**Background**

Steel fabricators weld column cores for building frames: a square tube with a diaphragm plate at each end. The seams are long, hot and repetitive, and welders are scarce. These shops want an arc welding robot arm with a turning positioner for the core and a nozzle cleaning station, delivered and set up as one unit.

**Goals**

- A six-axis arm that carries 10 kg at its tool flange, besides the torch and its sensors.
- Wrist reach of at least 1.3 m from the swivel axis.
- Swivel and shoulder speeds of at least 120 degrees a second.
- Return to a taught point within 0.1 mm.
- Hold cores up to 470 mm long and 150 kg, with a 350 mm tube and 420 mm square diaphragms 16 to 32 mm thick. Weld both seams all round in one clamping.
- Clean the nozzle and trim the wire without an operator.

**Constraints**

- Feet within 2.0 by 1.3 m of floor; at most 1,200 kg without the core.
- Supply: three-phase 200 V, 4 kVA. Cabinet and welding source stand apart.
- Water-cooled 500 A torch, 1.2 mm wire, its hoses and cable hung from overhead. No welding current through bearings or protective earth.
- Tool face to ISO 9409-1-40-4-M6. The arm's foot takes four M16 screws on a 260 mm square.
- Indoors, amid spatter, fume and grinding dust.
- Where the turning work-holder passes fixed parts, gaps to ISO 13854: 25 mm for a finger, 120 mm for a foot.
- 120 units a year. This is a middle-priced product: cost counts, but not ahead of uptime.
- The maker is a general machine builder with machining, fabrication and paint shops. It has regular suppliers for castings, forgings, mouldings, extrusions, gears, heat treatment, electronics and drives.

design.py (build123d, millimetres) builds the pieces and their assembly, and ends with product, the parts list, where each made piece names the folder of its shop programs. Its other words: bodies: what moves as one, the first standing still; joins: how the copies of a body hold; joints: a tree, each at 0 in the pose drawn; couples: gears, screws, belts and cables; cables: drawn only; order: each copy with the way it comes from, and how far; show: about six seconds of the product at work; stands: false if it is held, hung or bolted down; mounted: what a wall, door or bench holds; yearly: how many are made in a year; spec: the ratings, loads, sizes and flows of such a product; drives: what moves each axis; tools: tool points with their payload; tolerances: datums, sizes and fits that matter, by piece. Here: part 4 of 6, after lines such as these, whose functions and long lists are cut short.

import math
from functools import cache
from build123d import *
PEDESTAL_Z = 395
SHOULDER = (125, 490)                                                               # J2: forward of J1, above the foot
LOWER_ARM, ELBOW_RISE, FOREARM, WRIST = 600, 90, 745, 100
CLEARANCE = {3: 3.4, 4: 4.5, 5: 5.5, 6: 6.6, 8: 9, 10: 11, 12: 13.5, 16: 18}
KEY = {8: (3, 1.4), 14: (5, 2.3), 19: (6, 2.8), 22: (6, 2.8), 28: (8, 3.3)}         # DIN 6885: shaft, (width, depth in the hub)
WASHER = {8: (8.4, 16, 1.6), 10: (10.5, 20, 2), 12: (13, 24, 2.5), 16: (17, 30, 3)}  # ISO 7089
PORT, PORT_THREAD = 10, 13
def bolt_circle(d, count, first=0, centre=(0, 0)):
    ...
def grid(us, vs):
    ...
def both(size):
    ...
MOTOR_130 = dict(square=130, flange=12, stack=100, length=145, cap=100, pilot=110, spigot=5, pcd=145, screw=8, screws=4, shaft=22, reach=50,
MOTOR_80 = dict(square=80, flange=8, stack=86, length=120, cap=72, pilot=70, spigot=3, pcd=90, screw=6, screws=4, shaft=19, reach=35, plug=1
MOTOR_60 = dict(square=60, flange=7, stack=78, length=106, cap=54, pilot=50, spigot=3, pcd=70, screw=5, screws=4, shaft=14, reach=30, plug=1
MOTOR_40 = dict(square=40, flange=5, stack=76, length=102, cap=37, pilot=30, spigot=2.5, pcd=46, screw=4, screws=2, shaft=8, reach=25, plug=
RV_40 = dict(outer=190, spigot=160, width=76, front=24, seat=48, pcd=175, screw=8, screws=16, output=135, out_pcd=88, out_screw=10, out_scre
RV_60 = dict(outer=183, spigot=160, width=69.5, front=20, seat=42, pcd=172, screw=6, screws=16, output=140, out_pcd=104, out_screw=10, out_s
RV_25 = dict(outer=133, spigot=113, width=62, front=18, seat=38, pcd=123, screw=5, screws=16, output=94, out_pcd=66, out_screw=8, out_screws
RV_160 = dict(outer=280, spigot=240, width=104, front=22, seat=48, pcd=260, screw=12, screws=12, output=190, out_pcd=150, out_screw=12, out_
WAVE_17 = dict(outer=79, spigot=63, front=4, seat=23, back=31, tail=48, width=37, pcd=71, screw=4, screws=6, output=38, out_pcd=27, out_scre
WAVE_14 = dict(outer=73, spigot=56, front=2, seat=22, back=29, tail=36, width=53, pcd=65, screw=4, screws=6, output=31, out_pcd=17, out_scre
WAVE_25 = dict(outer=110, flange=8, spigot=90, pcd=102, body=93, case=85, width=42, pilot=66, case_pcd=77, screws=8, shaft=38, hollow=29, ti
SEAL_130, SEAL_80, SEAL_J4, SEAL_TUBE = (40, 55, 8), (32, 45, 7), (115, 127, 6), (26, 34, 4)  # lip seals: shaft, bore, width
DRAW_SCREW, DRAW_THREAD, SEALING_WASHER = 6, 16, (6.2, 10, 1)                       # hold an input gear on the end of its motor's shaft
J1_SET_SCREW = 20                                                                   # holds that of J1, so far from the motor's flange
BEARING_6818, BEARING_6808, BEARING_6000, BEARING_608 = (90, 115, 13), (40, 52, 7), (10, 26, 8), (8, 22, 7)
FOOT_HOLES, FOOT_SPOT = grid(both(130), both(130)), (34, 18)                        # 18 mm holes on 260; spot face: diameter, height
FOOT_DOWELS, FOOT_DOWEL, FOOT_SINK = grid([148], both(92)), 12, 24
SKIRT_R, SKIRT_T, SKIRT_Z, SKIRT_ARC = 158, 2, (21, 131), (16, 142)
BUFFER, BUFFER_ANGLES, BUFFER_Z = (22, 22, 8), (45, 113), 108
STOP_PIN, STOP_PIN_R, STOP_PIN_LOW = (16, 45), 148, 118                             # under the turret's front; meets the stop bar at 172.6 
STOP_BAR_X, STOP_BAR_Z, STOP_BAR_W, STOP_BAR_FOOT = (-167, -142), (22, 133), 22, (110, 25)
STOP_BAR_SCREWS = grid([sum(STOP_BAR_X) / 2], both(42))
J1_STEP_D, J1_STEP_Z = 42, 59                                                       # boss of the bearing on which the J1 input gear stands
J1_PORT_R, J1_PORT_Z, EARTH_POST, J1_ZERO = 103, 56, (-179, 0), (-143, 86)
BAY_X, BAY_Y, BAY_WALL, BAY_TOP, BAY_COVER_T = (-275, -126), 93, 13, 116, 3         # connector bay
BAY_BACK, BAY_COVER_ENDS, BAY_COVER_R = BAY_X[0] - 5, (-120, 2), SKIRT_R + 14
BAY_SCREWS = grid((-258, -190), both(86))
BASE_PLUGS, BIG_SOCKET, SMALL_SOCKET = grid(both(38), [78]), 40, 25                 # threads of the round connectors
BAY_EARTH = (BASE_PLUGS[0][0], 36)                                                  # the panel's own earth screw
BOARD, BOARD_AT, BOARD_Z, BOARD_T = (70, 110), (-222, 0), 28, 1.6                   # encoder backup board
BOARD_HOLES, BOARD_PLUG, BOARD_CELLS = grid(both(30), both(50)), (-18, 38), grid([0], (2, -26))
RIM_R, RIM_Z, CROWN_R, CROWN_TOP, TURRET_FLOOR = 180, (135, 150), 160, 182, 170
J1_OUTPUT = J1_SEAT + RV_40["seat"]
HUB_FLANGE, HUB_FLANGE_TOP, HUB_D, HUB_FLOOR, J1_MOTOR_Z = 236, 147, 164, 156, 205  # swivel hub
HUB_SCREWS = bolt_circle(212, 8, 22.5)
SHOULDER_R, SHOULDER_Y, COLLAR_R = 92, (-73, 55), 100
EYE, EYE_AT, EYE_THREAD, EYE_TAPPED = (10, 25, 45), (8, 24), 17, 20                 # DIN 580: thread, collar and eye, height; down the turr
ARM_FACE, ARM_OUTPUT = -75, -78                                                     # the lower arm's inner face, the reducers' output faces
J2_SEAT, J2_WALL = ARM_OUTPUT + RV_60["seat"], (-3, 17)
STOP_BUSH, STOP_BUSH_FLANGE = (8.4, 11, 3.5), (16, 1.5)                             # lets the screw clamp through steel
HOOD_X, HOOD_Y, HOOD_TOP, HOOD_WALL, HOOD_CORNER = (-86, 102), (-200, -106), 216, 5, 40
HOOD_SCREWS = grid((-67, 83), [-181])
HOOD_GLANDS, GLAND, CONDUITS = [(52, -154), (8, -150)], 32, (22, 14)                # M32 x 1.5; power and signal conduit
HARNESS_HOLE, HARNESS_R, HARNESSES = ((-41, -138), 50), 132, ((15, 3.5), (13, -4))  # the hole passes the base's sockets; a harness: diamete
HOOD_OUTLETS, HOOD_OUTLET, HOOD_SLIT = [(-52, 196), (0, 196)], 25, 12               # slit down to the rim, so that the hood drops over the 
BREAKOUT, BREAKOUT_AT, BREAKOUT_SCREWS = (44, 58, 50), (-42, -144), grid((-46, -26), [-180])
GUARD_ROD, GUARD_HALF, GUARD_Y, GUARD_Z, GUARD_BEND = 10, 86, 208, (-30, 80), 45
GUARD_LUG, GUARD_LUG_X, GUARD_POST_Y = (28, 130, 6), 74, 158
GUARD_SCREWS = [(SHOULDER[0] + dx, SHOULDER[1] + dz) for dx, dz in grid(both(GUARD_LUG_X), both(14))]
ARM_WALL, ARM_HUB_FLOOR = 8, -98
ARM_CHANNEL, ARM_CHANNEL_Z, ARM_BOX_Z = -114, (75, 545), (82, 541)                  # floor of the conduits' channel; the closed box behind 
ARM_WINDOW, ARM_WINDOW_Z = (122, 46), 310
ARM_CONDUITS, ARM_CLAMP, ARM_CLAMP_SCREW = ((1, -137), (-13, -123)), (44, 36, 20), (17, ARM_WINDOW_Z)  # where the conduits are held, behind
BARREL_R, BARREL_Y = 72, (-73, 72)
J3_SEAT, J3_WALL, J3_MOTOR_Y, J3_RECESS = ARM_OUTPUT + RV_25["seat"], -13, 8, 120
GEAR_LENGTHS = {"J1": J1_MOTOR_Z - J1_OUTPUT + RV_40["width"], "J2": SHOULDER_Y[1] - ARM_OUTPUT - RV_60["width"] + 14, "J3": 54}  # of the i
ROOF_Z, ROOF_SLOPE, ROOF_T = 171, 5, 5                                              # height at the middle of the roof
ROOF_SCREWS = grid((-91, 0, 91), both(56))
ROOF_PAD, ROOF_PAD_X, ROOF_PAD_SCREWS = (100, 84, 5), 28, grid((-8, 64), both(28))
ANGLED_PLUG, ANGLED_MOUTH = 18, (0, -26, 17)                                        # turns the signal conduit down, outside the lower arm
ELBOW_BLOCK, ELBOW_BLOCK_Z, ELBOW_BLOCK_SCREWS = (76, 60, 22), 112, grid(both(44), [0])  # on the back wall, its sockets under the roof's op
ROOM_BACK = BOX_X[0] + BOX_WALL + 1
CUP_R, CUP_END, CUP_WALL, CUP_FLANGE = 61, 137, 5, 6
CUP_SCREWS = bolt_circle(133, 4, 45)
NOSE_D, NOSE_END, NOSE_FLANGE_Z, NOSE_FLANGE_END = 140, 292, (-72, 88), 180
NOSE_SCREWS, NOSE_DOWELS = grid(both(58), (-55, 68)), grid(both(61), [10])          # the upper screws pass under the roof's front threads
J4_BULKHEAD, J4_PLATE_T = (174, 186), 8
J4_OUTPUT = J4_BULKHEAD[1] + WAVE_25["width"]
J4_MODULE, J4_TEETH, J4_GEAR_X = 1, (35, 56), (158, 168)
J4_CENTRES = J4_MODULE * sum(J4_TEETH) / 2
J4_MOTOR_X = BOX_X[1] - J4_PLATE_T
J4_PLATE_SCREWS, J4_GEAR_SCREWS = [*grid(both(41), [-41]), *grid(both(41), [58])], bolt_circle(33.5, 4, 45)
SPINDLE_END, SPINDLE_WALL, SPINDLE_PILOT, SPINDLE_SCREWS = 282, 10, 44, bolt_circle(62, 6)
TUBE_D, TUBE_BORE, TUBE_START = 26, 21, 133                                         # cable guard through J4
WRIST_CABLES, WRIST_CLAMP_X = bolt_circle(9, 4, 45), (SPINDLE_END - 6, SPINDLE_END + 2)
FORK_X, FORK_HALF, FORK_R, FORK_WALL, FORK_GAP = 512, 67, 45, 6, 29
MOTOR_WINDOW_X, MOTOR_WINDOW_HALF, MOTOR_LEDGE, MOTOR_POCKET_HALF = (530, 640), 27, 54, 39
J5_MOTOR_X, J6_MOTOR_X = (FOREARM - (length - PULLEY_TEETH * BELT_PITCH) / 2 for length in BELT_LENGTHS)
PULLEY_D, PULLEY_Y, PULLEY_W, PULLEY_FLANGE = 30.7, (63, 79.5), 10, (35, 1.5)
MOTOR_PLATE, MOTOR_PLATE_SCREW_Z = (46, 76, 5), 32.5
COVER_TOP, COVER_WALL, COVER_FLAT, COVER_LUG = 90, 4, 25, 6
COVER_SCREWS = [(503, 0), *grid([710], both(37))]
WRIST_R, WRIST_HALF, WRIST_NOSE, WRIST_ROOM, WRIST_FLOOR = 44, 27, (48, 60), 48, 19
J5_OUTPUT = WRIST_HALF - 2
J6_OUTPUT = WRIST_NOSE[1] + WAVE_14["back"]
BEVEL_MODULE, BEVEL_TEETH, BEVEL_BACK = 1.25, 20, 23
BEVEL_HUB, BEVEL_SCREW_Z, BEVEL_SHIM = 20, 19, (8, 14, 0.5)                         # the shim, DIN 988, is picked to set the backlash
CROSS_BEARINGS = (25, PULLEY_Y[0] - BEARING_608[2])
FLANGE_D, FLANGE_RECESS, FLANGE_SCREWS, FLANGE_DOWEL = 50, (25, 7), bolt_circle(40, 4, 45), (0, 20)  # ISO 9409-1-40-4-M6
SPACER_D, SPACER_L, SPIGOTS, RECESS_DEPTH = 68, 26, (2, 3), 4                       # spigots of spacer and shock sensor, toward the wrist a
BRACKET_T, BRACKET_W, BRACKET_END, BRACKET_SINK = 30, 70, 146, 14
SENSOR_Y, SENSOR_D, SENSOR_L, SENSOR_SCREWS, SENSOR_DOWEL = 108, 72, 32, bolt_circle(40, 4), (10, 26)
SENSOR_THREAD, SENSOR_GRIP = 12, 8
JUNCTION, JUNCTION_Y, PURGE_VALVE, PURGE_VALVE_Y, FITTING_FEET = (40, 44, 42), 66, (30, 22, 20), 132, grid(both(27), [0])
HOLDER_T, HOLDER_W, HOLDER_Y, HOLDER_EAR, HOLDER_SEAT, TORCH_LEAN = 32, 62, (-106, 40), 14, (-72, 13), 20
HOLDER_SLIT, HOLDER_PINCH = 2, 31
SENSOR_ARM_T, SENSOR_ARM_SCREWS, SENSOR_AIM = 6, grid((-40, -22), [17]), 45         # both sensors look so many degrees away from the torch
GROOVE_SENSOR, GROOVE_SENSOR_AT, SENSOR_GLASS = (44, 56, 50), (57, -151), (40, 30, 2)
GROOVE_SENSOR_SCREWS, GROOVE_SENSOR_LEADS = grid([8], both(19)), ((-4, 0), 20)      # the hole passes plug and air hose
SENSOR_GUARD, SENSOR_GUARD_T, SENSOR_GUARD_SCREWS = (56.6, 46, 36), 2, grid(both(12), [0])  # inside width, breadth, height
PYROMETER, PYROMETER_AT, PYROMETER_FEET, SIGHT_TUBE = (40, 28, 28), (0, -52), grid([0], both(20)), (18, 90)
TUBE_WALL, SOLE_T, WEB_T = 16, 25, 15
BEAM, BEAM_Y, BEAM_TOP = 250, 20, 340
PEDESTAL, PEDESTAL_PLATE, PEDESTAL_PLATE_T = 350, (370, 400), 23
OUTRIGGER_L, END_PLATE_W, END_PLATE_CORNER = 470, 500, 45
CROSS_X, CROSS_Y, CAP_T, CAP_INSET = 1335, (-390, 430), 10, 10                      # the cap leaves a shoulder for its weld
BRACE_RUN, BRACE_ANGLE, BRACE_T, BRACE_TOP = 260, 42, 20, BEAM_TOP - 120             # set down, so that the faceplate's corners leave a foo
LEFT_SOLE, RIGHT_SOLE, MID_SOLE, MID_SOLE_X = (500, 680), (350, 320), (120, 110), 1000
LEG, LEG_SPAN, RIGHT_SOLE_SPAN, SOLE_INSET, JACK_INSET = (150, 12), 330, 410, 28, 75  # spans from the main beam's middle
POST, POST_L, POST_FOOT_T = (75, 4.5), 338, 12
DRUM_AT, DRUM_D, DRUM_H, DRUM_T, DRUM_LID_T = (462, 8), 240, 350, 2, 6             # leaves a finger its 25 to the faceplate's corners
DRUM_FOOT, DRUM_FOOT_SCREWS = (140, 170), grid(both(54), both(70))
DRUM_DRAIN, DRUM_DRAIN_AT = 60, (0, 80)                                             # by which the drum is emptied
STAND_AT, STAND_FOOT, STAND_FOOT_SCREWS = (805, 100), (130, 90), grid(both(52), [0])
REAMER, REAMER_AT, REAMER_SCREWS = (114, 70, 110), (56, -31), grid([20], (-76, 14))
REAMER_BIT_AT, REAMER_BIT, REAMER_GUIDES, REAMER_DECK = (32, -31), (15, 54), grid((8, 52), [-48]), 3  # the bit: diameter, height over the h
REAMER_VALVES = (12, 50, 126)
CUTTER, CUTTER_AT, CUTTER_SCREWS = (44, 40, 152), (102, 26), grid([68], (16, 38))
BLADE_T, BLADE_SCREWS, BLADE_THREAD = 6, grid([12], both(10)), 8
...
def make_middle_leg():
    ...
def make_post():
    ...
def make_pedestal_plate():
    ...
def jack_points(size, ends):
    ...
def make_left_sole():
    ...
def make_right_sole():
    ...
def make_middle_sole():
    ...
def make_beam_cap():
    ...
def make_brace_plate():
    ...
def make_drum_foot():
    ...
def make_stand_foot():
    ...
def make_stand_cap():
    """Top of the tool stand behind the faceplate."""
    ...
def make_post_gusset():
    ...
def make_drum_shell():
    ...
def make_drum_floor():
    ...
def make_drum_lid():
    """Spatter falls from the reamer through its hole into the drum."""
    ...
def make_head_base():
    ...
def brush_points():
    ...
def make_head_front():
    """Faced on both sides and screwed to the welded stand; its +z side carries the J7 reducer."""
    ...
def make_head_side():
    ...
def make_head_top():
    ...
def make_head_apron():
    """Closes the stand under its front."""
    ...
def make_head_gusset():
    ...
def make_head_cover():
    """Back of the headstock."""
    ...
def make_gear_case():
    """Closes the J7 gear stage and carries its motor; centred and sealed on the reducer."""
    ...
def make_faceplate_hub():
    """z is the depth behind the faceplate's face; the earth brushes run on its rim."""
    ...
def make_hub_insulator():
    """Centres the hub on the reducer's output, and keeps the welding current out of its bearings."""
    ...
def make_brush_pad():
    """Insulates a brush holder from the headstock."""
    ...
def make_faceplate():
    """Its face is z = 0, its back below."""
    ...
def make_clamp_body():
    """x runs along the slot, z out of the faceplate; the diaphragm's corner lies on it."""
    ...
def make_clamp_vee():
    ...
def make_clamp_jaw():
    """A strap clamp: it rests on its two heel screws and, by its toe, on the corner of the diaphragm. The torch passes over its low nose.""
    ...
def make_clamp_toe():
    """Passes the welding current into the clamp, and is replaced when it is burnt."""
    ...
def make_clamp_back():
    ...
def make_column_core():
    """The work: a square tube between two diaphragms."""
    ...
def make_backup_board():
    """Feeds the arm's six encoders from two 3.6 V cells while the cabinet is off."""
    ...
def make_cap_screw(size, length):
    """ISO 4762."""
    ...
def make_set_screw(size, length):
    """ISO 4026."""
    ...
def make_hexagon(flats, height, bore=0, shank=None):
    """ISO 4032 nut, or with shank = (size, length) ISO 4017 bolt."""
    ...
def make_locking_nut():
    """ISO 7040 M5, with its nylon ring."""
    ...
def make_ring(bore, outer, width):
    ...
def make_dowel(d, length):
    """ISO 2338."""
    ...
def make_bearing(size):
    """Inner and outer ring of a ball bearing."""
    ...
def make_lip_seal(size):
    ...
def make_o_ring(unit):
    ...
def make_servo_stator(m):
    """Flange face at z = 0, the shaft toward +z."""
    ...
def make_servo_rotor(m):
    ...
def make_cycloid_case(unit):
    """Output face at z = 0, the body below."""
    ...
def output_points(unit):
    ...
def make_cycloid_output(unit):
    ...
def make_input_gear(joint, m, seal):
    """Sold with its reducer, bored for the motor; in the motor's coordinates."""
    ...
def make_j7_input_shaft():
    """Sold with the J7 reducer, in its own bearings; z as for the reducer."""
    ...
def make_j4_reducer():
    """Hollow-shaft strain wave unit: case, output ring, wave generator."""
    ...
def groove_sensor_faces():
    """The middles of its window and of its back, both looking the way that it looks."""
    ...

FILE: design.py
def make_pyrometer():
    """Reads the seam's heat between passes, through a sight tube that keeps the fume off its lens."""
    (d, length), front, axis = SIGHT_TUBE, PYROMETER[0] / 2, (0, PYROMETER[2] / 2)
    with BuildPart() as part:
        add(make_block_with_feet(PYROMETER, (0, 0), PYROMETER_FEET, 4))
        turned("X", [(0, front), (d + 4, front), (d + 4, front + 10), (d, front + 12), (d, front + length), (d - 4, front + length), (d - 4, front + 12), (0, front + 12)], axis)
    return part.part


def make_tool_junction():
    """Ends the sensors' conduit, and branches its cores and its air line."""
    wide, long, high = JUNCTION
    with BuildPart() as part:
        add(make_block_with_feet((wide, long, high - 8), (0, 0), FITTING_FEET, 5))
        prism(centred((wide + 2, long + 2), 5), "Z", high - 10, high)
        fillet(part.edges().group_by(Axis.Z)[-1], 2)
    return part.part


def make_purge_valve():
    """Blows air over the groove sensor's glass; its coil stands on its body."""
    high = PURGE_VALVE[2]
    with BuildPart() as part:
        add(make_block_with_feet(PURGE_VALVE, (0, 0), FITTING_FEET, 5))
        turned("Z", [(0, high), (20, high), (20, high + 22, 2), (10, high + 22), (10, high + 27), (0, high + 27)])
    return part.part


def make_gland(conduit):
    """The panel's face is z = 0."""
    bore = conduit + 0.5
    with BuildPart() as part:
        turned("Z", [(0, -HOOD_WALL), (GLAND, -HOOD_WALL), (GLAND, 0), (GLAND + 3, 0), (GLAND + 3, 20), (GLAND - 2, 24), (0, 24)])
        add(make_hexagon(GLAND + 4, 6, bore))
        disc("Z", bore, -HOOD_WALL, 24, mode=CUT)
    return part.part


def harness_angle(k):
    (x, y), _ = HARNESS_HOLE
    return math.degrees(math.atan2(y, x)) + HARNESSES[k][1]

def make_harness_grommet():
    """Split; grips the two J1 harnesses where they rise through the turret's rim."""
    with BuildPart() as part:
        disc("Z", HARNESS_HOLE[1] + 0.4, RIM_Z[1] - 6, RIM_Z[1], HARNESS_HOLE[0])
        for k, (d, _) in enumerate(HARNESSES):
            drilled(seats("+Z", RIM_Z[1], bolt_circle(2 * HARNESS_R, 1, harness_angle(k))), d, 6)
    return part.part


def make_wrist_cable_clamp():
    """Split; grips the four cables at the guard tube's front end, so that they twist in the tube and lie still in the forearm."""
    with BuildPart() as part:
        disc("X", TUBE_BORE + 0.6, *WRIST_CLAMP_X)
        drilled(seats("+X", WRIST_CLAMP_X[1], WRIST_CABLES), 5, WRIST_CLAMP_X[1] - WRIST_CLAMP_X[0])
    return part.part


def make_flanged_bush(bore, d, length, flange, thick):
    """The flange's underside is z = 0."""
    with BuildPart() as part:
        turned("Z", [(bore, -length), (d, -length), (d, 0), (flange, 0), (flange, thick), (bore, thick)])
    return part.part


def make_conduit_clamp():
    """Two halves round the two conduits; in the lower arm's coordinates."""
    (wide, high, thick), floor = ARM_CLAMP, ARM_CHANNEL
    with BuildPart() as part:
        prism(oblong(both(wide / 2), (floor - high, floor), 2), "Z", ARM_WINDOW_Z - thick / 2, ARM_WINDOW_Z + thick / 2)
        for d, point in zip(CONDUITS, ARM_CONDUITS):
            drilled([seat("+Z", ARM_WINDOW_Z + thick / 2, point)], d, thick)
        drilled([seat("+Y", floor, ARM_CLAMP_SCREW)], CLEARANCE[5], high)
    return part.part


def make_cable_lug(screw, angled=False):
    """Lies on z = 0; its barrel points along -y, or up if it is angled."""
    wide, thick, barrel, reach = LUGS[screw]
    with BuildPart() as part:
        prism(oblong(both(wide / 2), (-reach / 2 - 2, wide / 2), wide / 4), "Z", 0, thick)
        if angled:
            disc("Z", barrel, 0, reach / 2, (0, -reach / 2))
        else:
            disc("Y", barrel, -reach, -reach / 2, (0, barrel / 2 + 0.2))
        drilled([seat("+Z", thick)], CLEARANCE[screw], thick)
    return part.part


def make_socket(thread, angled=False):
    """Keyed round connector with its plug; the panel's face is z = 0."""
    with BuildPart() as part:
        turned("Z", [(0, -12), (thread, -12), (thread, 0), (thread + 6, 0), (thread + 6, 4), (thread + 1, 4), (thread + 1, 9), (thread + 5, 9), (thread + 5, 20), (thread, 24), (0, 24)])
        if angled:
            disc("Y", ANGLED_PLUG, ANGLED_MOUTH[1], 6, ANGLED_MOUTH[::2])
    return part.part


def make_stand_off():
    """Moulded round a stud and a threaded insert, which don't touch."""
    with BuildPart() as part:
        add(make_hexagon(*STAND_OFF, shank=STAND_OFF_STUD))
        drilled([seat("+Z", STAND_OFF[1])], STAND_OFF_STUD[0], STAND_OFF_THREAD)
    return part.part


def make_eye_bolt():
    """DIN 580."""
    size, eye, height = EYE
    with BuildPart() as part:
        turned("Z", [(0, -EYE_THREAD), (size, -EYE_THREAD), (size, 0), (eye, 0), (eye, 4), (eye - 11, 8), (0, 8)])
        with Locations(seat("+X", 0, (0, height / 2 + 1))):
            Torus((height + eye) / 4, (height - eye) / 4)
    return part.part


def make_block_with_feet(size, at, screws, screw, foot=4):
    """A housing that stands on z = 0, with a foot out to each screw."""
    with BuildPart() as part:
        prism(Pos(*at) * centred(size, 4), "Z", 0, size[2])
        fillet(part.edges().group_by(Axis.Z)[-1], 2)
        for x, y in screws:
            inner = [min(max(v, c - s / 2 + 8), c + s / 2 - 8) for v, c, s in zip((x, y), at, size)]
            block((min(x, inner[0]) - screw - 1, max(x, inner[0]) + screw + 1), (min(y, inner[1]) - screw - 1, max(y, inner[1]) + screw + 1), (0, foot))
        drilled(seats("+Z", foot, screws), CLEARANCE[screw], foot)
    return part.part


def make_nozzle_reamer():
    return make_block_with_feet(REAMER, REAMER_AT, REAMER_SCREWS, 6)


def make_reamer_head():
    """On the housing's top: the hollow bit in its chuck, two guides for the nozzle, and the pipe that blows the spatter off."""
    (d, high), deck = REAMER_BIT, REAMER_DECK
    with BuildPart() as part:
        prism(Pos(*REAMER_AT) * centred([size - 6 for size in REAMER], 3), "Z", 0, deck)
        turned("Z", [(0, deck), (d + 5, deck), (d + 5, 20), (d + 1, 24), (10, 24), (10, 32), (d, 32), (8, high), (6, high), (6, high - 20), (0, high - 20)], REAMER_BIT_AT)
        for at in REAMER_GUIDES:
            turned("Z", [(0, deck), (12, deck), (12, 18), (7, 24), (0, 24)], at)
        with Locations(Pos(REAMER_AT[0] + 10, REAMER_AT[1], deck / 2) * Rot(0, 25, 0)):
            Cylinder(3, 42, align=ABOVE)
    return part.part


def make_reamer_valves():
    """A manifold on the housing's side."""
    thick, wide, high = REAMER_VALVES
    side = REAMER_AT[0] - REAMER[0] / 2
    with BuildPart() as part:
        block((side - 4, side), [REAMER_AT[1] + y for y in both(wide / 2)], (8, high))
        for y in (-17, 0, 17):
            prism(Pos(side - 4 - thick / 2, REAMER_AT[1] + y) * centred((thick, 15), 2), "Z", 14, high)
    return part.part


def blade_threads():
    return [(CUTTER_AT[0] + x, CUTTER_AT[1] + y) for x, y in BLADE_SCREWS]


def make_wire_cutter():
    with BuildPart() as part:
        add(make_block_with_feet(CUTTER, CUTTER_AT, CUTTER_SCREWS, 6))
        drilled(seats("+Z", CUTTER[2], blade_threads()), 4, BLADE_THREAD)
    return part.part


def make_cutter_blades():
    """Screwed to the cutter's top, and changed when blunt: the wire is led into their bevelled vee, and sheared to its stick-out."""
    wide, long, _ = (size / 2 - 2 for size in CUTTER)
    with BuildPart() as part:
        prism(centred((2 * wide, 2 * long), 3), "Z", 0, BLADE_T)
        prism(outline([(0, 0), (-wide - 8, -long + 4), (-wide - 8, long - 4)]), "Z", 2, BLADE_T, -30, CUT)
        drilled(seats("+Z", BLADE_T, BLADE_SCREWS), CLEARANCE[4], BLADE_T)
    return part.part


def make_spray_coil():
    with BuildPart() as part:
        prism(centred(SPRAY_COIL, 5), "Z", 0, SPRAY_COIL[2])
        disc("Z", 14, SPRAY_COIL[2], SPRAY_COIL[2] + 5)
    return part.part


def make_spray_nozzle():
    """Screwed into the lid; it sprays up into the torch's nozzle."""
    size, high = SPRAY_NOZZLE
    with BuildPart() as part:
        add(make_hexagon(14, 8, shank=(size, DRUM_LID_T)))
        turned("Z", [(0, 8), (12, 8), (12, high - 12), (5, high), (2, high), (2, high - 6), (0, high - 6)])
    return part.part


def make_earth_brush():
    """x is the distance from the J7 axis, z from its pad."""
    reach = HEAD_Y[0] - BRUSH_PAD[2] - PLATE_T
    with BuildPart() as part:
        add(make_block_with_feet((40, 32, reach - 6), (BRUSH_R - 4, 0), grid([BRUSH_R], both(BRUSH_SCREW)), 6, 8))
        block((J7_HUB_D / 2 - 2, BRUSH_R - 20), both(10), (reach - 36, reach - 10))
        disc("Z", J7_HUB_D, 0, reach, mode=CUT)
        drilled(seats("+Z", 8, grid([BRUSH_R], both(BRUSH_SCREW))), BRUSH_SLEEVE[1] + 0.5, 8)
    return part.part


# ---- Where the parts sit --------------------------------------------------------------------------------------
WORLD, QUARTER = Pos(), Rot(0, 0, 90)
J1_CASE, J1_OUT, J1_MOTOR = AT_BASE * seat("+Z", J1_OUTPUT), AT_TURRET * seat("+Z", J1_OUTPUT), AT_TURRET * seat("-Z", J1_MOTOR_Z) * QUARTER
J1_STATOR = J1_MOTOR * QUARTER                                                      # its plugs look to the back, out of the lower arm's way to its stop
J2_CASE, J2_OUT, J2_MOTOR = AT_TURRET * seat("-Y", ARM_OUTPUT, SHOULDER), AT_ARM * seat("-Y", ARM_OUTPUT), AT_TURRET * seat("-Y", SHOULDER_Y[1], SHOULDER) * QUARTER
J3_CASE, J3_OUT, J3_MOTOR = AT_ELBOW * seat("-Y", ARM_OUTPUT), AT_ARM * seat("-Y", ARM_OUTPUT, (0, LOWER_ARM)), AT_ELBOW * seat("-Y", J3_MOTOR_Y) * QUARTER
J4_CASE, J4_OUT, J4_MOTOR = AT_NOSE * seat("+X", J4_OUTPUT), AT_FOREARM * seat("+X", J4_OUTPUT), AT_NOSE * seat("+X", J4_MOTOR_X, (0, J4_CENTRES))
J5_CASE, J5_OUT = AT_FOREARM * seat("-Y", J5_OUTPUT, (FOREARM, 0)), AT_WRIST * seat("-Y", J5_OUTPUT) * Rot(0, 0, 30)
J6_CASE, J6_OUT = AT_WRIST * seat("+X", J6_OUTPUT) * Rot(0, 0, 30), AT_FLANGE * seat("+X", J6_OUTPUT - WRIST)
J7_CASE, J7_OUT, J7_MOTOR = AT_HEAD * seat("-Y", J7_OUTPUT), AT_PLATE * seat("-Y", J7_OUTPUT), AT_HEAD * seat("-Y", J7_MOTOR_Y, (0, -J7_CENTRES))
J5_PLATE, J6_PLATE = AT_FOREARM * seat("+Y", MOTOR_LEDGE, (J5_MOTOR_X, 0)), AT_FOREARM * seat("-Y", -MOTOR_LEDGE, (J6_MOTOR_X, 0))
J5_MOTOR, J6_MOTOR = J5_PLATE * Rot(0, 0, -90), J6_PLATE * QUARTER
J4_PINION_AT = J4_MOTOR * QUARTER * Pos(0, 0, J4_GEAR_X[0] - 0.5 - J4_MOTOR_X)
J7_PINION_AT = J7_MOTOR * QUARTER * Pos(0, 0, J7_MOTOR_Y - J7_GEAR_Y[1] - 1)
J4_PLATE_AT, J4_GEAR_AT, J7_GEAR_AT = AT_NOSE * seat("+X", J4_MOTOR_X), AT_NOSE * seat("+X", J4_GEAR_X[0]), AT_HEAD * seat("-Y", J7_GEAR_Y[1])
LEFT_CHEEK, RIGHT_CHEEK = AT_FOREARM * seat("+Y", 0, (FOREARM, 0)), AT_FOREARM * seat("-Y", 0, (FOREARM, 0))
CROSS_SHAFT, J6_INPUT = AT_WRIST * seat("-Y", 0), AT_WRIST * seat("+X", 0) * Rot(0, 0, 180 / BEVEL_TEETH)
PULLEYS = [J5_PLATE * Pos(0, 0, PULLEY_Y[0] - MOTOR_LEDGE), LEFT_CHEEK * Pos(0, 0, PULLEY_Y[0]), J6_PLATE * Pos(0, 0, PULLEY_Y[0] - MOTOR_LEDGE), CROSS_SHAFT * Pos(0, 0, PULLEY_Y[0])]
PULLEY_END, BELT_AT = Pos(0, 0, PULLEY_Y[1] - PULLEY_Y[0]), Pos(0, 0, PULLEY_Y[1] - PULLEY_W + 0.5)
COVERS = [AT_FOREARM, AT_FOREARM * Rot(180, 0, 0)]
TOOL = AT_FLANGE * seat("+X", 0)
BRACKET = TOOL * Pos(0, 0, SPACER_L)
SHOCK_SENSOR, JUNCTION_AT, PURGE_VALVE_AT = BRACKET * Pos(0, SENSOR_Y, BRACKET_T), *(BRACKET * at for at in seats("-Z", 0, grid([0], (JUNCTION_Y, PURGE_VALVE_Y))))
TORCH = SHOCK_SENSOR * Pos(0, 0, SENSOR_L) * holder_seat().inverse()
SENSOR_ARM_AT = TORCH * seat("+X", HOLDER_W / 2)
GROOVE_SENSOR_PLACE, PYROMETER_PLACE = SENSOR_ARM_AT * aimed(GROOVE_SENSOR_AT), SENSOR_ARM_AT * Pos(0, 0, SENSOR_ARM_T) * aimed(PYROMETER_AT)
SENSOR_WINDOW, SENSOR_BACK = (GROOVE_SENSOR_PLACE * at for at in groove_sensor_faces())
ROOF_AT, BOARD_PLACE = AT_ELBOW * ROOF, AT_BASE * Pos(*BOARD_AT, BOARD_Z)
ELBOW_BLOCK_AT = AT_ELBOW * seat("+X", ROOM_BACK, (0, ELBOW_BLOCK_Z))
STOPS = [*(AT_TURRET * at for at in j2_stop_seats()), *(AT_ELBOW * at for at in elbow_seats()[:2])]
SKIRTS = [AT_BASE, AT_BASE * Rot(0, 0, -sum(SKIRT_ARC))]
BUFFERS = [AT_BASE * at for at in skirt_seats(SKIRT_R + SKIRT_T, BUFFER_ANGLES, BUFFER_Z)]
BASE_SOCKETS = [AT_BASE * at for at in seats("-X", BAY_BACK - BAY_COVER_T, BASE_PLUGS)]
HEAD_SOCKETS = [AT_HEAD * at for at in seats("+Y", HEAD_Y[1] + BAY_COVER_T, HEAD_PLUGS)]
ELBOW_SOCKETS = [AT_ELBOW * at for at in elbow_seats()[2:]]
GUARD_LUGS = [AT_TURRET * Pos(SHOULDER[0], SHOULDER_Y[1] + GUARD_LUG[2] / 2, SHOULDER[1]) * Rot(0, 0, turn) * seat("-Y", GUARD_LUG[2] / 2, (GUARD_LUG_X, 0)) for turn in (0, 180)]
SOLES = [WORLD, Pos(CROSS_X, BEAM_Y - RIGHT_SOLE_SPAN, 0), Pos(CROSS_X, BEAM_Y + RIGHT_SOLE_SPAN, 0) * Rot(0, 0, 180)]
JACKS = [at * Pos(x, y, 0) for at, points in zip(SOLES, (jack_points(LEFT_SOLE, both(1)), *[jack_points(RIGHT_SOLE, [-1])] * 2)) for x, y in points]
END_PLATES = [Rot(0, 0, turn) * seat("-Y", -OUTRIGGER_L / 2, (0, SOLE_T)) for turn in (0, 180)]
DRUM, STAND = Pos(*DRUM_AT, BEAM_TOP), Pos(*STAND_AT, BEAM_TOP)
POST_TOP = POST_FOOT_T + POST_L
LID = DRUM * Pos(0, 0, POST_TOP + DRUM_H)
HEAD_FRONT, FACE = AT_HEAD * seat("-Y", HEAD_Y[0]), AT_PLATE * seat("-Y", 0)
BRUSHES = [HEAD_FRONT * Rot(0, 0, angle) * Pos(0, 0, BRUSH_PAD[2]) for angle in BRUSH_ANGLES]
CLAMPS = [FACE * Rot(0, 0, 45 + 90 * k) for k in range(4)]
JAW_Z = SHOE_T + DIAPHRAGM_T
PLATE_LUG, CLAMP_LUG = FACE * seat("+Z", 0, (0, -SIDE_HOLE)) * Rot(0, 0, 40), CLAMPS[3] * seat("-Y", -CLAMP_W / 2, CLAMP_EARTH) * Rot(0, 0, 90)
HEAD_LUGS = [AT_HEAD * at for at in seats("+Z", HEAD_TOP + WEB_T + STAND_OFF[1], EARTH_STUDS)]
EARTH_LUGS = [AT_BASE * seat("+Z", BOARD_Z, EARTH_POST), AT_HEAD * seat("+Y", J7_CASE_Y, FRONT_EARTH) * Rot(0, 0, 180)]
PANEL_LUGS = [AT_BASE * seat("+X", BAY_BACK, BAY_EARTH) * Rot(0, 0, 180), AT_HEAD * seat("-Y", HEAD_Y[1], HEAD_EARTH)]
MITRES, MITRE_SCREW = [CROSS_SHAFT, J6_INPUT], seat("+Y", BEVEL_HUB / 2, (0, BEVEL_SCREW_Z))
J1_GEAR_SCREW = J1_MOTOR * seat("+X", MOTOR_130["shaft"] / 2 + KEY[MOTOR_130["shaft"]][1] - 0.2 + 6, (0, J1_SET_SCREW))
GEAR_TIPS = [J2_MOTOR * Pos(0, 0, GEAR_LENGTHS["J2"]), J3_MOTOR * Pos(0, 0, GEAR_LENGTHS["J3"])]
GROMMETS = [AT_TURRET * at for at in seats("+Y", HOOD_Y[1] - 1, HOOD_OUTLETS)]
PORTS = [AT_BASE * j1_inlet(), AT_TURRET * j1_outlet(), AT_ARM * seat("-Y", ARM_HUB_FLOOR), AT_TURRET * j2_port(), AT_ARM * seat("-Y", ARM_HUB_FLOOR, (0, LOWER_ARM)), AT_ELBOW * j3_port(),
         *(AT_HEAD * at for at in seats("+Y", J7_CASE_BACK, J7_PORTS))]


def on(frame, way, level, points):
    return [frame * at for at in seats(way, level, points)]


def case_screws(frame, unit):
    return on(frame, "+Z", -unit["front"], case_points(unit))


def output_screws(frame, unit, grip):
    return on(frame, "+Z", grip, output_points(unit))


def motor_screws(frame, m):
    return on(frame, "-Z", -m["flange"], bolt_circle(m["pcd"], m["screws"], 45))


# Hardened washers, where the screws of a reducer's output bear on aluminium or on insulating sleeves, and on the jaws' slots: size, places
WASHERS = {f"{joint} output washer": (unit["out_screw"], output_screws(frame, unit, grip)) for joint, frame, unit, grip in (
    ("J1", J1_OUT, RV_40, HUB_FLOOR - J1_OUTPUT), ("J2", J2_OUT, RV_60, ARM_OUTPUT - ARM_HUB_FLOOR), ("J3", J3_OUT, RV_25, ARM_OUTPUT - ARM_HUB_FLOOR),
    ("J7", J7_OUT, RV_160, J7_OUTPUT - J7_HUB_FLOOR + HUB_SLEEVE[4]))}
WASHERS["Jaw washer"] = (12, [clamp * Pos(CLAMP_SCREW_R, 0, JAW_Z + JAW_T) for clamp in CLAMPS])


def on_washers(name):
    size, places = WASHERS[name]
    return [at * Pos(0, 0, WASHER[size][2]) for at in places]


# ISO 4762 screws, class 12.9 at the reducers: size, length, places.
SCREWS = {
    "Foot screw": (16, 40, on(AT_BASE, "+Z", FOOT_SPOT[1] + 3, FOOT_HOLES)),
    "Skirt screw": (5, 12, [AT_BASE * at for at in skirt_seats(SKIRT_R + SKIRT_T)]),
    "Buffer screw": (5, 16, [at * Pos(0, 0, BUFFER[2]) for at in BUFFERS]),
    "Bay screw": (5, 12, on(AT_BASE, "+Z", BAY_TOP + BAY_COVER_T, BAY_SCREWS)),
    "Board screw": (3, 8, on(BOARD_PLACE, "+Z", BOARD_T, BOARD_HOLES)),
    "Panel earth screw": (5, 16, [at * Pos(0, 0, -BAY_COVER_T) * Rot(180, 0, 0) for at in PANEL_LUGS]),
    "Earth screw": (5, 10, [at * Pos(0, 0, LUGS[5][1]) for at in EARTH_LUGS]),
    "Stop bar screw": (12, 45, on(AT_BASE, "+Z", STOP_BAR_Z[0] + STOP_BAR_FOOT[1], STOP_BAR_SCREWS)),
    "J1 case screw": (8, 40, case_screws(J1_CASE, RV_40)),
    "J1 output screw": (10, 35, on_washers("J1 output washer")),
    "J1 motor screw": (8, 25, motor_screws(J1_MOTOR, MOTOR_130)),
    "Swivel hub screw": (8, 25, on(AT_TURRET, "-Z", RIM_Z[0], HUB_SCREWS)),
    "Breakout screw": (4, 12, on(AT_TURRET, "+Z", RIM_Z[1] + 4, BREAKOUT_SCREWS)),
    "Hood screw": (5, 75, on(AT_TURRET, "+Z", HOOD_TOP - 3, HOOD_SCREWS)),
    "Stop screw": (8, 16, [at * Pos(0, 0, STOP_BUSH[2] + STOP_BUSH_FLANGE[1]) for at in STOPS]),
    "Guard screw": (6, 16, on(AT_TURRET, "+Y", SHOULDER_Y[1] + GUARD_LUG[2], GUARD_SCREWS)),
    "J2 case screw": (6, 35, case_screws(J2_CASE, RV_60)),
    "J2 output screw": (10, 40, on_washers("J2 output washer")),
    "J2 draw screw": (DRAW_SCREW, 40, [GEAR_TIPS[0] * Pos(0, 0, SEALING_WASHER[2])]),
    "J2 motor screw": (8, 25, motor_screws(J2_MOTOR, MOTOR_130)),
    "J3 case screw": (5, 30, case_screws(J3_CASE, RV_25)),
    "J3 output screw": (8, 35, on_washers("J3 output washer")),
    "J3 draw screw": (DRAW_SCREW, 30, [GEAR_TIPS[1] * Pos(0, 0, SEALING_WASHER[2])]),
    "Conduit clamp screw": (5, 45, on(AT_ARM, "-Y", ARM_CHANNEL - ARM_CLAMP[1], [ARM_CLAMP_SCREW])),
    "J3 motor screw": (6, 20, motor_screws(J3_MOTOR, MOTOR_80)),
    "Cup screw": (4, 16, on(AT_ELBOW, "+Y", BARREL_Y[1] + CUP_FLANGE, CUP_SCREWS)),
    "Roof screw": (5, 12, on(ROOF_AT, "+Z", ROOF_T, ROOF_SCREWS)),
    "Roof pad screw": (5, 10, on(ROOF_AT, "+Z", ROOF_T + ROOF_PAD[2], ROOF_PAD_SCREWS[::2])),
    "Sensor box screw": (5, 14, on(ROOF_AT, "+Z", ROOF_T + ROOF_PAD[2] + 4, ROOF_PAD_SCREWS[1::2])),
    "Elbow block screw": (4, 12, on(ELBOW_BLOCK_AT, "+Z", 4, ELBOW_BLOCK_SCREWS)),
    "J4 housing screw": (8, 40, on(AT_NOSE, "+X", NOSE_FLANGE_END - 9, NOSE_SCREWS)),
    "J4 case screw": (4, 20, on(AT_NOSE, "-X", J4_BULKHEAD[0], bolt_circle(WAVE_25["case_pcd"], WAVE_25["screws"], 22.5))),
    "J4 output screw": (4, 16, on(J4_OUT, "-Z", -WAVE_25["flange"], bolt_circle(WAVE_25["pcd"], WAVE_25["screws"], 22.5))),
    "J4 gear screw": (3, 20, on(J4_GEAR_AT, "-Z", 0, J4_GEAR_SCREWS)),
    "J4 plate screw": (5, 18, on(J4_PLATE_AT, "-Z", 0, J4_PLATE_SCREWS)),
    "J4 motor screw": (5, 14, motor_screws(J4_MOTOR, MOTOR_60)),
    "Spindle screw": (6, 22, on(AT_FOREARM, "-X", SPINDLE_END - SPINDLE_WALL, SPINDLE_SCREWS)),
    "J5 motor screw": (4, 10, motor_screws(J5_MOTOR, MOTOR_40)),
    "J6 motor screw": (4, 10, motor_screws(J6_MOTOR, MOTOR_40)),
    "Motor plate screw": (4, 12, [at for side in (J5_PLATE, J6_PLATE) for at in on(side, "+Z", MOTOR_PLATE[2], grid([0], both(MOTOR_PLATE_SCREW_Z)))]),
    "Cheek screw": (4, 16, [at for side in (LEFT_CHEEK, RIGHT_CHEEK) for at in on(side, "+Z", J5_OUTPUT + WAVE_17["back"], bolt_circle(WAVE_17["pcd"], WAVE_17["screws"]))]),
    "J5 output screw": (5, 16, output_screws(J5_OUT, WAVE_17, J5_OUTPUT - WRIST_FLOOR)),
    "Pulley screw": (3, 8, [at * PULLEY_END * Pos(0, 0, PULLEY_FLANGE[1]) for at in PULLEYS]),
    "Cover screw": (4, 14, [at for side in COVERS for at in on(side, "+Y", FORK_HALF + COVER_LUG, COVER_SCREWS)]),
    "J6 case screw": (4, 14, on(J6_CASE, "+Z", -WAVE_14["seat"], bolt_circle(WAVE_14["pcd"], WAVE_14["screws"]))),
    "J6 output screw": (4, 12, output_screws(J6_OUT, WAVE_14, WRIST - J6_OUTPUT - FLANGE_RECESS[1])),
    "Bracket screw": (6, 50, on(BRACKET, "+Z", BRACKET_T - BRACKET_SINK, FLANGE_SCREWS)),
    "Sensor screw": (6, 25, on(BRACKET, "-Z", BRACKET_SINK, on_sensor(FLANGE_SCREWS))),
    "Holder screw": (6, 20, on(SHOCK_SENSOR, "-Z", SENSOR_L - SENSOR_GRIP, SENSOR_SCREWS)),
    "Pinch screw": (6, 25, on(TORCH, "-X", -HOLDER_EAR, [(HOLDER_PINCH, HOLDER_T / 2)])),
    "Fitting screw": (5, 14, on(BRACKET, "-Z", -4, fitting_feet())),
    "Sensor arm screw": (5, 16, on(SENSOR_ARM_AT, "+Z", SENSOR_ARM_T, SENSOR_ARM_SCREWS)),
    "Groove sensor screw": (5, 16, on(GROOVE_SENSOR_PLACE, "+Z", SENSOR_ARM_T, GROOVE_SENSOR_SCREWS)),
    "Sensor guard screw": (4, 10, on(SENSOR_BACK, "-Z", -SENSOR_GUARD_T, SENSOR_GUARD_SCREWS)),
    "Pyrometer screw": (4, 10, on(PYROMETER_PLACE, "+Z", 4, PYROMETER_FEET)),
    "Post screw": (10, 35, [*on(DRUM, "+Z", POST_FOOT_T, DRUM_FOOT_SCREWS), *on(STAND, "+Z", POST_FOOT_T, STAND_FOOT_SCREWS)]),
    "Blade screw": (4, 12, on(LID, "+Z", CUTTER[2] + BLADE_T, blade_threads())),
    "Cleaner screw": (6, 10, on(LID, "+Z", 4, [*REAMER_SCREWS, *CUTTER_SCREWS, *SPRAY_SCREWS])),
    "Headstock screw": (16, 40, on(AT_HEAD, "+Z", HEAD_FLOOR, HEAD_SCREWS)),
    "Head front screw": (8, 30, on(HEAD_FRONT, "+Z", -FRONT_SINK, FRONT_SCREWS)),
    "J7 case screw": (12, 45, case_screws(J7_CASE, RV_160)),
    "J7 output screw": (12, 50, on_washers("J7 output washer")),
    "J7 motor screw": (8, 25, motor_screws(J7_MOTOR, MOTOR_130)),
    "J7 gear screw": (8, 20, on(J7_GEAR_AT, "-Z", -4, [(0, 0)])),
    "Gear case screw": (10, 35, on(AT_HEAD, "+Y", J7_CASE_Y + J7_CASE_FLANGE[1], J7_CASE_SCREWS)),

    "Head cover screw": (6, 14, on(AT_HEAD, "+Y", HEAD_Y[1] + BAY_COVER_T, HEAD_COVER_SCREWS)),
    "Brush screw": (6, 25, on(HEAD_FRONT, "+Z", BRUSH_PAD[2] + 8 + BRUSH_SLEEVE[4], brush_points())),
    "Earth stud": (10, 16, [at * Pos(0, 0, LUGS[10][1]) for at in (*HEAD_LUGS, CLAMP_LUG)]),
    "Plate stud": (16, 20, [FACE * seat("+Z", 0, (SIDE_HOLE, 0)), PLATE_LUG * Pos(0, 0, LUGS[16][1])]),
    "Faceplate screw": (12, 30, on(FACE, "+Z", -13, PLATE_SCREWS)),
    "Clamp screw": (12, 50, [at for clamp in CLAMPS for at in on(clamp, "-Z", -PLATE_T - CLAMP_BACK_T, grid(CLAMP_NUT_R, [0]))]),
    "Vee screw": (8, 20, [at for clamp in CLAMPS for at in on(clamp, "+Z", SHOE_T + VEE_T - VEE_SINK, VEE_SCREWS)]),
    "Toe screw": (6, 20, [at for clamp in CLAMPS for at in on(clamp, "+Z", JAW_Z + JAW_STEP[1], TOE_SCREWS)]),
    "Jaw screw": (12, 80, on_washers("Jaw washer")),
}


def screws(name):
    size, length, places = SCREWS[name]
    return [at * make_cap_screw(size, length) for at in places]


def washers(name):
    size, places = WASHERS[name]
    return spread(make_ring(*WASHER[size]), places)


def spread(piece, places):
    return [at * piece for at in places]


def lift(z):
    return Pos(0, 0, z)


def set_screw_seat(gear):
    _, _, _, _, hub_length, shaft, _ = gear
    return seat("+Y", shaft / 2 + 6, (0, -hub_length / 2))


if __name__ == "__main__":
    stator_130, rotor_130, stator_40, rotor_40 = make_servo_stator(MOTOR_130), make_servo_rotor(MOTOR_130), make_servo_stator(MOTOR_40), make_servo_rotor(MOTOR_40)
    j4_case, j4_output, j4_input = make_j4_reducer()
    (inner_6818, outer_6818), (inner_6808, outer_6808), (inner_608, outer_608) = make_bearing(BEARING_6818), make_bearing(BEARING_6808), make_bearing(BEARING_608)
    at_6818, at_6808 = AT_NOSE * seat("+X", SPINDLE_END - BEARING_6818[2]), RIGHT_CHEEK * lift(WRIST_HALF - BEARING_6808[2])
    at_608 = [RIGHT_CHEEK * lift(z) for z in CROSS_BEARINGS]
    (inner_6000, outer_6000), at_6000 = make_bearing(BEARING_6000), AT_BASE * lift(J1_STEP_Z - BEARING_6000[2])
    assembly = Compound(children=[
        SOLES[0] * make_left_sole(),  # Left sole-1
        *spread(make_right_sole(), SOLES[1:]),  # Right sole
        Pos(MID_SOLE_X, BEAM_Y, 0) * make_middle_sole(),  # Middle sole-1
        seat("-Y", OUTRIGGER_L / 2, (0, SOLE_T + BEAM / 2)) * make_outrigger(),  # Outrigger-1
        *spread(make_end_plate(), END_PLATES),  # End plate
        lift(OUTRIGGER_TOP) * make_pedestal(),  # Pedestal-1
        *spread(make_leg(), [Pos(CROSS_X, BEAM_Y + dy, SOLE_T) for dy in both(LEG_SPAN)]),  # Leg
        Pos(MID_SOLE_X, BEAM_Y, SOLE_T) * make_middle_leg(),  # Middle leg-1
        beam_places()[0] * make_main_beam(),  # Main beam-1
        beam_places()[1] * make_cross_beam(),  # Cross beam-1
        *spread(make_beam_cap(), [seat(way, y, (CROSS_X, BEAM_TOP - BEAM / 2)) for way, y in zip(("-Y", "+Y"), CROSS_Y)]),  # Beam cap
        Pos(BEAM_X[1] - BRACE_RUN, BEAM_Y - BEAM / 2, BRACE_TOP - BRACE_T) * make_brace_plate(),  # Brace plate-1
        lift(PEDESTAL_Z - PEDESTAL_PLATE_T) * make_pedestal_plate(),  # Pedestal plate-1
        *spread(make_hexagon(24, 10, shank=(16, 60)), [at * lift(60) for at in JACKS]),  # Levelling bolt
        *spread(make_hexagon(24, 14.8, 16), [at * lift(SOLE_T) for at in JACKS]),  # Lock nut
        DRUM * make_drum_foot(),  # Drum foot-1
        STAND * make_stand_foot(),  # Stand foot-1
        *spread(make_post(), [DRUM * lift(POST_FOOT_T), STAND * lift(POST_FOOT_T)]),  # Post
        STAND * lift(POST_TOP) * make_stand_cap(),  # Stand cap-1
        *spread(make_post_gusset(), [DRUM * Rot(0, 0, turn) * Pos(POST[0] / 2, 0, POST_FOOT_T) * seat("-Y", DRUM_LID_T / 2) for turn in both(90)]),  # Post gusset
        DRUM * lift(POST_TOP) * make_drum_floor(),  # Drum floor-1
        DRUM * lift(POST_TOP) * make_drum_shell(),  # Drum shell-1
        LID * lift(-DRUM_LID_T) * make_drum_lid(),  # Drum lid-1
        DRUM * seat("-Z", POST_TOP, DRUM_DRAIN_AT) * make_flanged_bush(0, DRUM_DRAIN + 1, DRUM_LID_T + 2, DRUM_DRAIN + 10, 3),  # Drum plug-1
        LID * make_nozzle_reamer(),  # Nozzle reamer-1
        LID * lift(REAMER[2]) * make_reamer_head(),  # Reamer head-1
        LID * make_reamer_valves(),  # Reamer valves-1
        LID * make_wire_cutter(),  # Wire cutter-1
        LID * Pos(*CUTTER_AT, CUTTER[2]) * make_cutter_blades(),  # Cutter blades-1
        LID * make_block_with_feet(SPRAY_VALVE, SPRAY_AT, SPRAY_SCREWS, 6),  # Spray valve-1
        LID * Pos(*SPRAY_AT, SPRAY_VALVE[2]) * make_spray_coil(),  # Spray coil-1
        LID * Pos(*SPRAY_NOZZLE_AT) * make_spray_nozzle(),  # Spray nozzle-1
        AT_HEAD * lift(HEAD_FLOOR - HEAD_BASE_T) * make_head_base(),  # Head base-1
        *spread(make_dowel(*HEAD_DOWEL), [at * lift(-HEAD_DOWEL[1] / 2) for at in (*on(AT_HEAD, "+Z", HEAD_FLOOR - HEAD_BASE_T, HEAD_DOWELS), *on(AT_HEAD, "-Y", J7_CASE_Y, grid(FRONT_X, [FRONT_DOWEL_Z])))]),  # Head dowel
        HEAD_FRONT * lift(-HEAD_FRONT_T) * make_head_front(),  # Head front-1
        *spread(make_head_side(), [AT_HEAD * seat("+X", x, (J7_CASE_Y, 0)) for x in (-HEAD_W / 2, HEAD_W / 2 - HEAD_SIDE_T)]),  # Head side
        AT_HEAD * lift(HEAD_TOP) * make_head_top(),  # Head top-1
        AT_HEAD * seat("-Y", J7_CASE_Y + HEAD_RELIEF + HEAD_SIDE_T) * make_head_apron(),  # Head apron-1
        *spread(make_head_gusset(), [AT_HEAD * Pos(0, J7_CASE_Y + WEB_T, HEAD_FLOOR) * Rot(0, 0, turn) * seat("-Y", WEB_T / 2, (HEAD_W / 2, 0)) for turn in (0, 180)]),  # Head gusset
        AT_HEAD * seat("-Y", HEAD_Y[1] + BAY_COVER_T) * make_head_cover(),  # Head cover-1
        *spread(make_socket(SMALL_SOCKET), [*HEAD_SOCKETS, ELBOW_SOCKETS[0]]),  # Small socket
        ELBOW_SOCKETS[1] * make_socket(SMALL_SOCKET, angled=True),  # Angled socket-1
        *spread(make_hexagon(32, 5, SMALL_SOCKET), [at * lift(-BAY_COVER_T - 5) for at in HEAD_SOCKETS]),  # Small socket nut
        J7_CASE * make_cycloid_case(RV_160),  # J7 reducer case-1
        J7_OUT * make_cycloid_output(RV_160),  # J7 reducer output-1
        J7_CASE * make_j7_input_shaft(),  # J7 reducer input-1
        J7_CASE * lift(-RV_160["seat"] - RV_160["ring"]) * make_o_ring(RV_160),  # J7 O-ring-1
        J7_GEAR_AT * make_j7_gear(),  # J7 gear-1
        J7_GEAR_AT * lift(-4) * make_j7_end_washer(),  # J7 end washer-1
        J7_PINION_AT * make_j7_pinion(),  # J7 pinion-1
        J7_PINION_AT * set_screw_seat(J7_PINION) * make_set_screw(6, 6),  # J7 set screw-1
        AT_HEAD * make_gear_case(),  # Gear case-1
        *spread(stator_130, [J1_STATOR, J2_MOTOR, J7_MOTOR]),  # Large stator
        *spread(rotor_130, [J1_MOTOR, J2_MOTOR, J7_MOTOR * QUARTER]),  # Large rotor
        *spread(make_lip_seal(MOTOR_130["seal"]), [at * seat("-Z", MOTOR_130["spigot"]) for at in (J1_MOTOR, J2_MOTOR, J7_MOTOR)]),  # Large oil seal
        *spread(make_earth_brush(), BRUSHES),  # Earth brush
        *spread(make_brush_pad(), [at * Pos(BRUSH_R, 0, -BRUSH_PAD[2]) for at in BRUSHES]),  # Brush pad
        *spread(make_flanged_bush(*BRUSH_SLEEVE), on(HEAD_FRONT, "+Z", BRUSH_PAD[2] + 8, brush_points())),  # Brush sleeve
        *spread(make_stand_off(), [at * lift(-STAND_OFF[1]) for at in HEAD_LUGS]),  # Stud insulator
        *spread(make_cable_lug(10), HEAD_LUGS),  # Return lug
        AT_PLATE * seat("+Y", 0) * make_faceplate_hub(),  # Faceplate hub-1
        AT_PLATE * seat("+Y", J7_OUTPUT - INSULATOR_T) * make_hub_insulator(),  # Hub insulator-1
        *spread(make_flanged_bush(*HUB_SLEEVE), output_screws(J7_OUT, RV_160, J7_OUTPUT - J7_HUB_FLOOR)),  # Hub sleeve
        FACE * make_faceplate(),  # Faceplate-1
        *spread(make_clamp_body(), CLAMPS),  # Clamp body
        *spread(make_clamp_back(), [at * lift(-PLATE_T - CLAMP_BACK_T) for at in CLAMPS]),  # Clamp back
        *spread(make_clamp_vee(), [at * lift(SHOE_T) for at in CLAMPS]),  # Clamp vee
        *spread(make_clamp_jaw(), [at * lift(JAW_Z) for at in CLAMPS]),  # Clamp jaw
        *spread(make_clamp_toe(), [at * lift(JAW_Z) for at in CLAMPS]),  # Clamp toe
        *spread(make_set_screw(*HEEL_SCREW), [at for clamp in CLAMPS for at in on(clamp, "+Z", SHOE_T + VEE_T + HEEL_SCREW[1], HEEL_SCREWS)]),  # Heel screw
        FACE * make_column_core(),  # Column core-1
        CLAMP_LUG * make_cable_lug(10),  # Clamp lug-1
        PLATE_LUG * make_cable_lug(16),  # Plate lug-1
        AT_BASE * make_base(),  # Base-1
        AT_BASE * seat("+X", STOP_BAR_X[0], (0, STOP_BAR_Z[0])) * make_stop_bar(),  # Stop bar-1
        at_6000 * inner_6000,  # Step bearing inner-1
        at_6000 * outer_6000,  # Step bearing outer-1
        *spread(make_dowel(FOOT_DOWEL, 36), on(AT_BASE, "+Z", -18, FOOT_DOWELS)),  # Foot dowel
        *spread(make_ring(*WASHER[16]), on(AT_BASE, "+Z", FOOT_SPOT[1], FOOT_HOLES)),  # Foot washer
        *spread(make_skirt(), SKIRTS),  # Skirt
        *spread(make_skirt_buffer(), BUFFERS),  # Skirt buffer
        *spread(make_locking_nut(), [at * lift(-SKIRT_T - 0.1) * Rot(180, 0, 0) for at in BUFFERS]),  # Buffer nut
        AT_BASE * make_bay_cover(),  # Bay cover-1
        *spread(make_socket(BIG_SOCKET), BASE_SOCKETS),  # Base socket
        *spread(make_hexagon(48, 5, BIG_SOCKET), [at * lift(-BAY_COVER_T - 5) for at in BASE_SOCKETS]),  # Base socket nut
        BOARD_PLACE * make_backup_board(),  # Backup board-1
        *spread(make_cable_lug(5), EARTH_LUGS),  # Earth terminal
        *spread(make_ring(*EARTH_WASHER), PANEL_LUGS),  # Serrated washer
        *spread(make_cable_lug(5, angled=True), [at * lift(EARTH_WASHER[2]) for at in PANEL_LUGS]),  # Panel terminal
        *spread(make_locking_nut(), [at * lift(EARTH_WASHER[2] + LUGS[5][1] + 0.1) for at in PANEL_LUGS]),  # Panel earth nut
        *spread(make_set_screw(PORT, 10), [at * lift(-0.5) for at in PORTS]),  # Grease plug
        J1_CASE * make_cycloid_case(RV_40),  # J1 reducer case-1
        J1_OUT * make_cycloid_output(RV_40),  # J1 reducer output-1
        J1_MOTOR * make_input_gear("J1", MOTOR_130, SEAL_130),  # J1 input gear-1
        J1_GEAR_SCREW * make_set_screw(6, 6),  # J1 set screw-1
        J1_CASE * lift(-RV_40["seat"] - RV_40["ring"]) * make_o_ring(RV_40),  # J1 O-ring-1
        AT_TURRET * make_swivel_hub(),  # Swivel hub-1
        AT_TURRET * make_turret(),  # Turret-1
        AT_TURRET * eye_seat() * make_eye_bolt(),  # Eye bolt-1
        AT_TURRET * hub_access() * lift(-0.5) * make_set_screw(PORT, 10),  # Access plug-1
        AT_TURRET * Pos(STOP_PIN_R, 0, STOP_PIN_LOW) * make_dowel(*STOP_PIN),  # Stop pin-1
        *spread(make_lip_seal(SEAL_130), [J1_MOTOR * lift(J1_MOTOR_Z - HUB_FLOOR), J2_MOTOR * lift(SHOULDER_Y[1] - J2_WALL[1])]),  # Large shaft seal
        AT_TURRET * make_harness_grommet(),  # Harness grommet-1
        AT_TURRET * lift(RIM_Z[1]) * make_block_with_feet(BREAKOUT, BREAKOUT_AT, BREAKOUT_SCREWS, 4),  # Harness breakout-1
        AT_TURRET * make_cable_hood(),  # Cable hood-1
        AT_TURRET * seat("+Z", HOOD_TOP, HOOD_GLANDS[0]) * make_gland(CONDUITS[0]),  # Power gland-1
        AT_TURRET * seat("+Z", HOOD_TOP, HOOD_GLANDS[1]) * make_gland(CONDUITS[1]),  # Signal gland-1
        *spread(make_flanged_bush(HOOD_OUTLET - 5, HOOD_OUTLET + 0.4, HOOD_WALL, HOOD_OUTLET + 4, 2), GROMMETS),  # Hood grommet
        *spread(make_stop_block(), STOPS),  # Stop block
        *spread(make_flanged_bush(*STOP_BUSH, *STOP_BUSH_FLANGE), [at * lift(STOP_BUSH[2]) for at in STOPS]),  # Stop bush
        *spread(make_guard_lug(), GUARD_LUGS),  # Guard lug
        *spread(make_guard_hoop(), [AT_TURRET * Pos(SHOULDER[0], 0, SHOULDER[1] + dz) for dz in GUARD_Z]),  # Guard hoop
        *spread(make_guard_post(), [AT_TURRET * Pos(SHOULDER[0] + dx, GUARD_POST_Y, SHOULDER[1] + GUARD_Z[0] + GUARD_ROD / 2) for dx in both(GUARD_HALF)]),  # Guard post
        J2_CASE * make_cycloid_case(RV_60),  # J2 reducer case-1
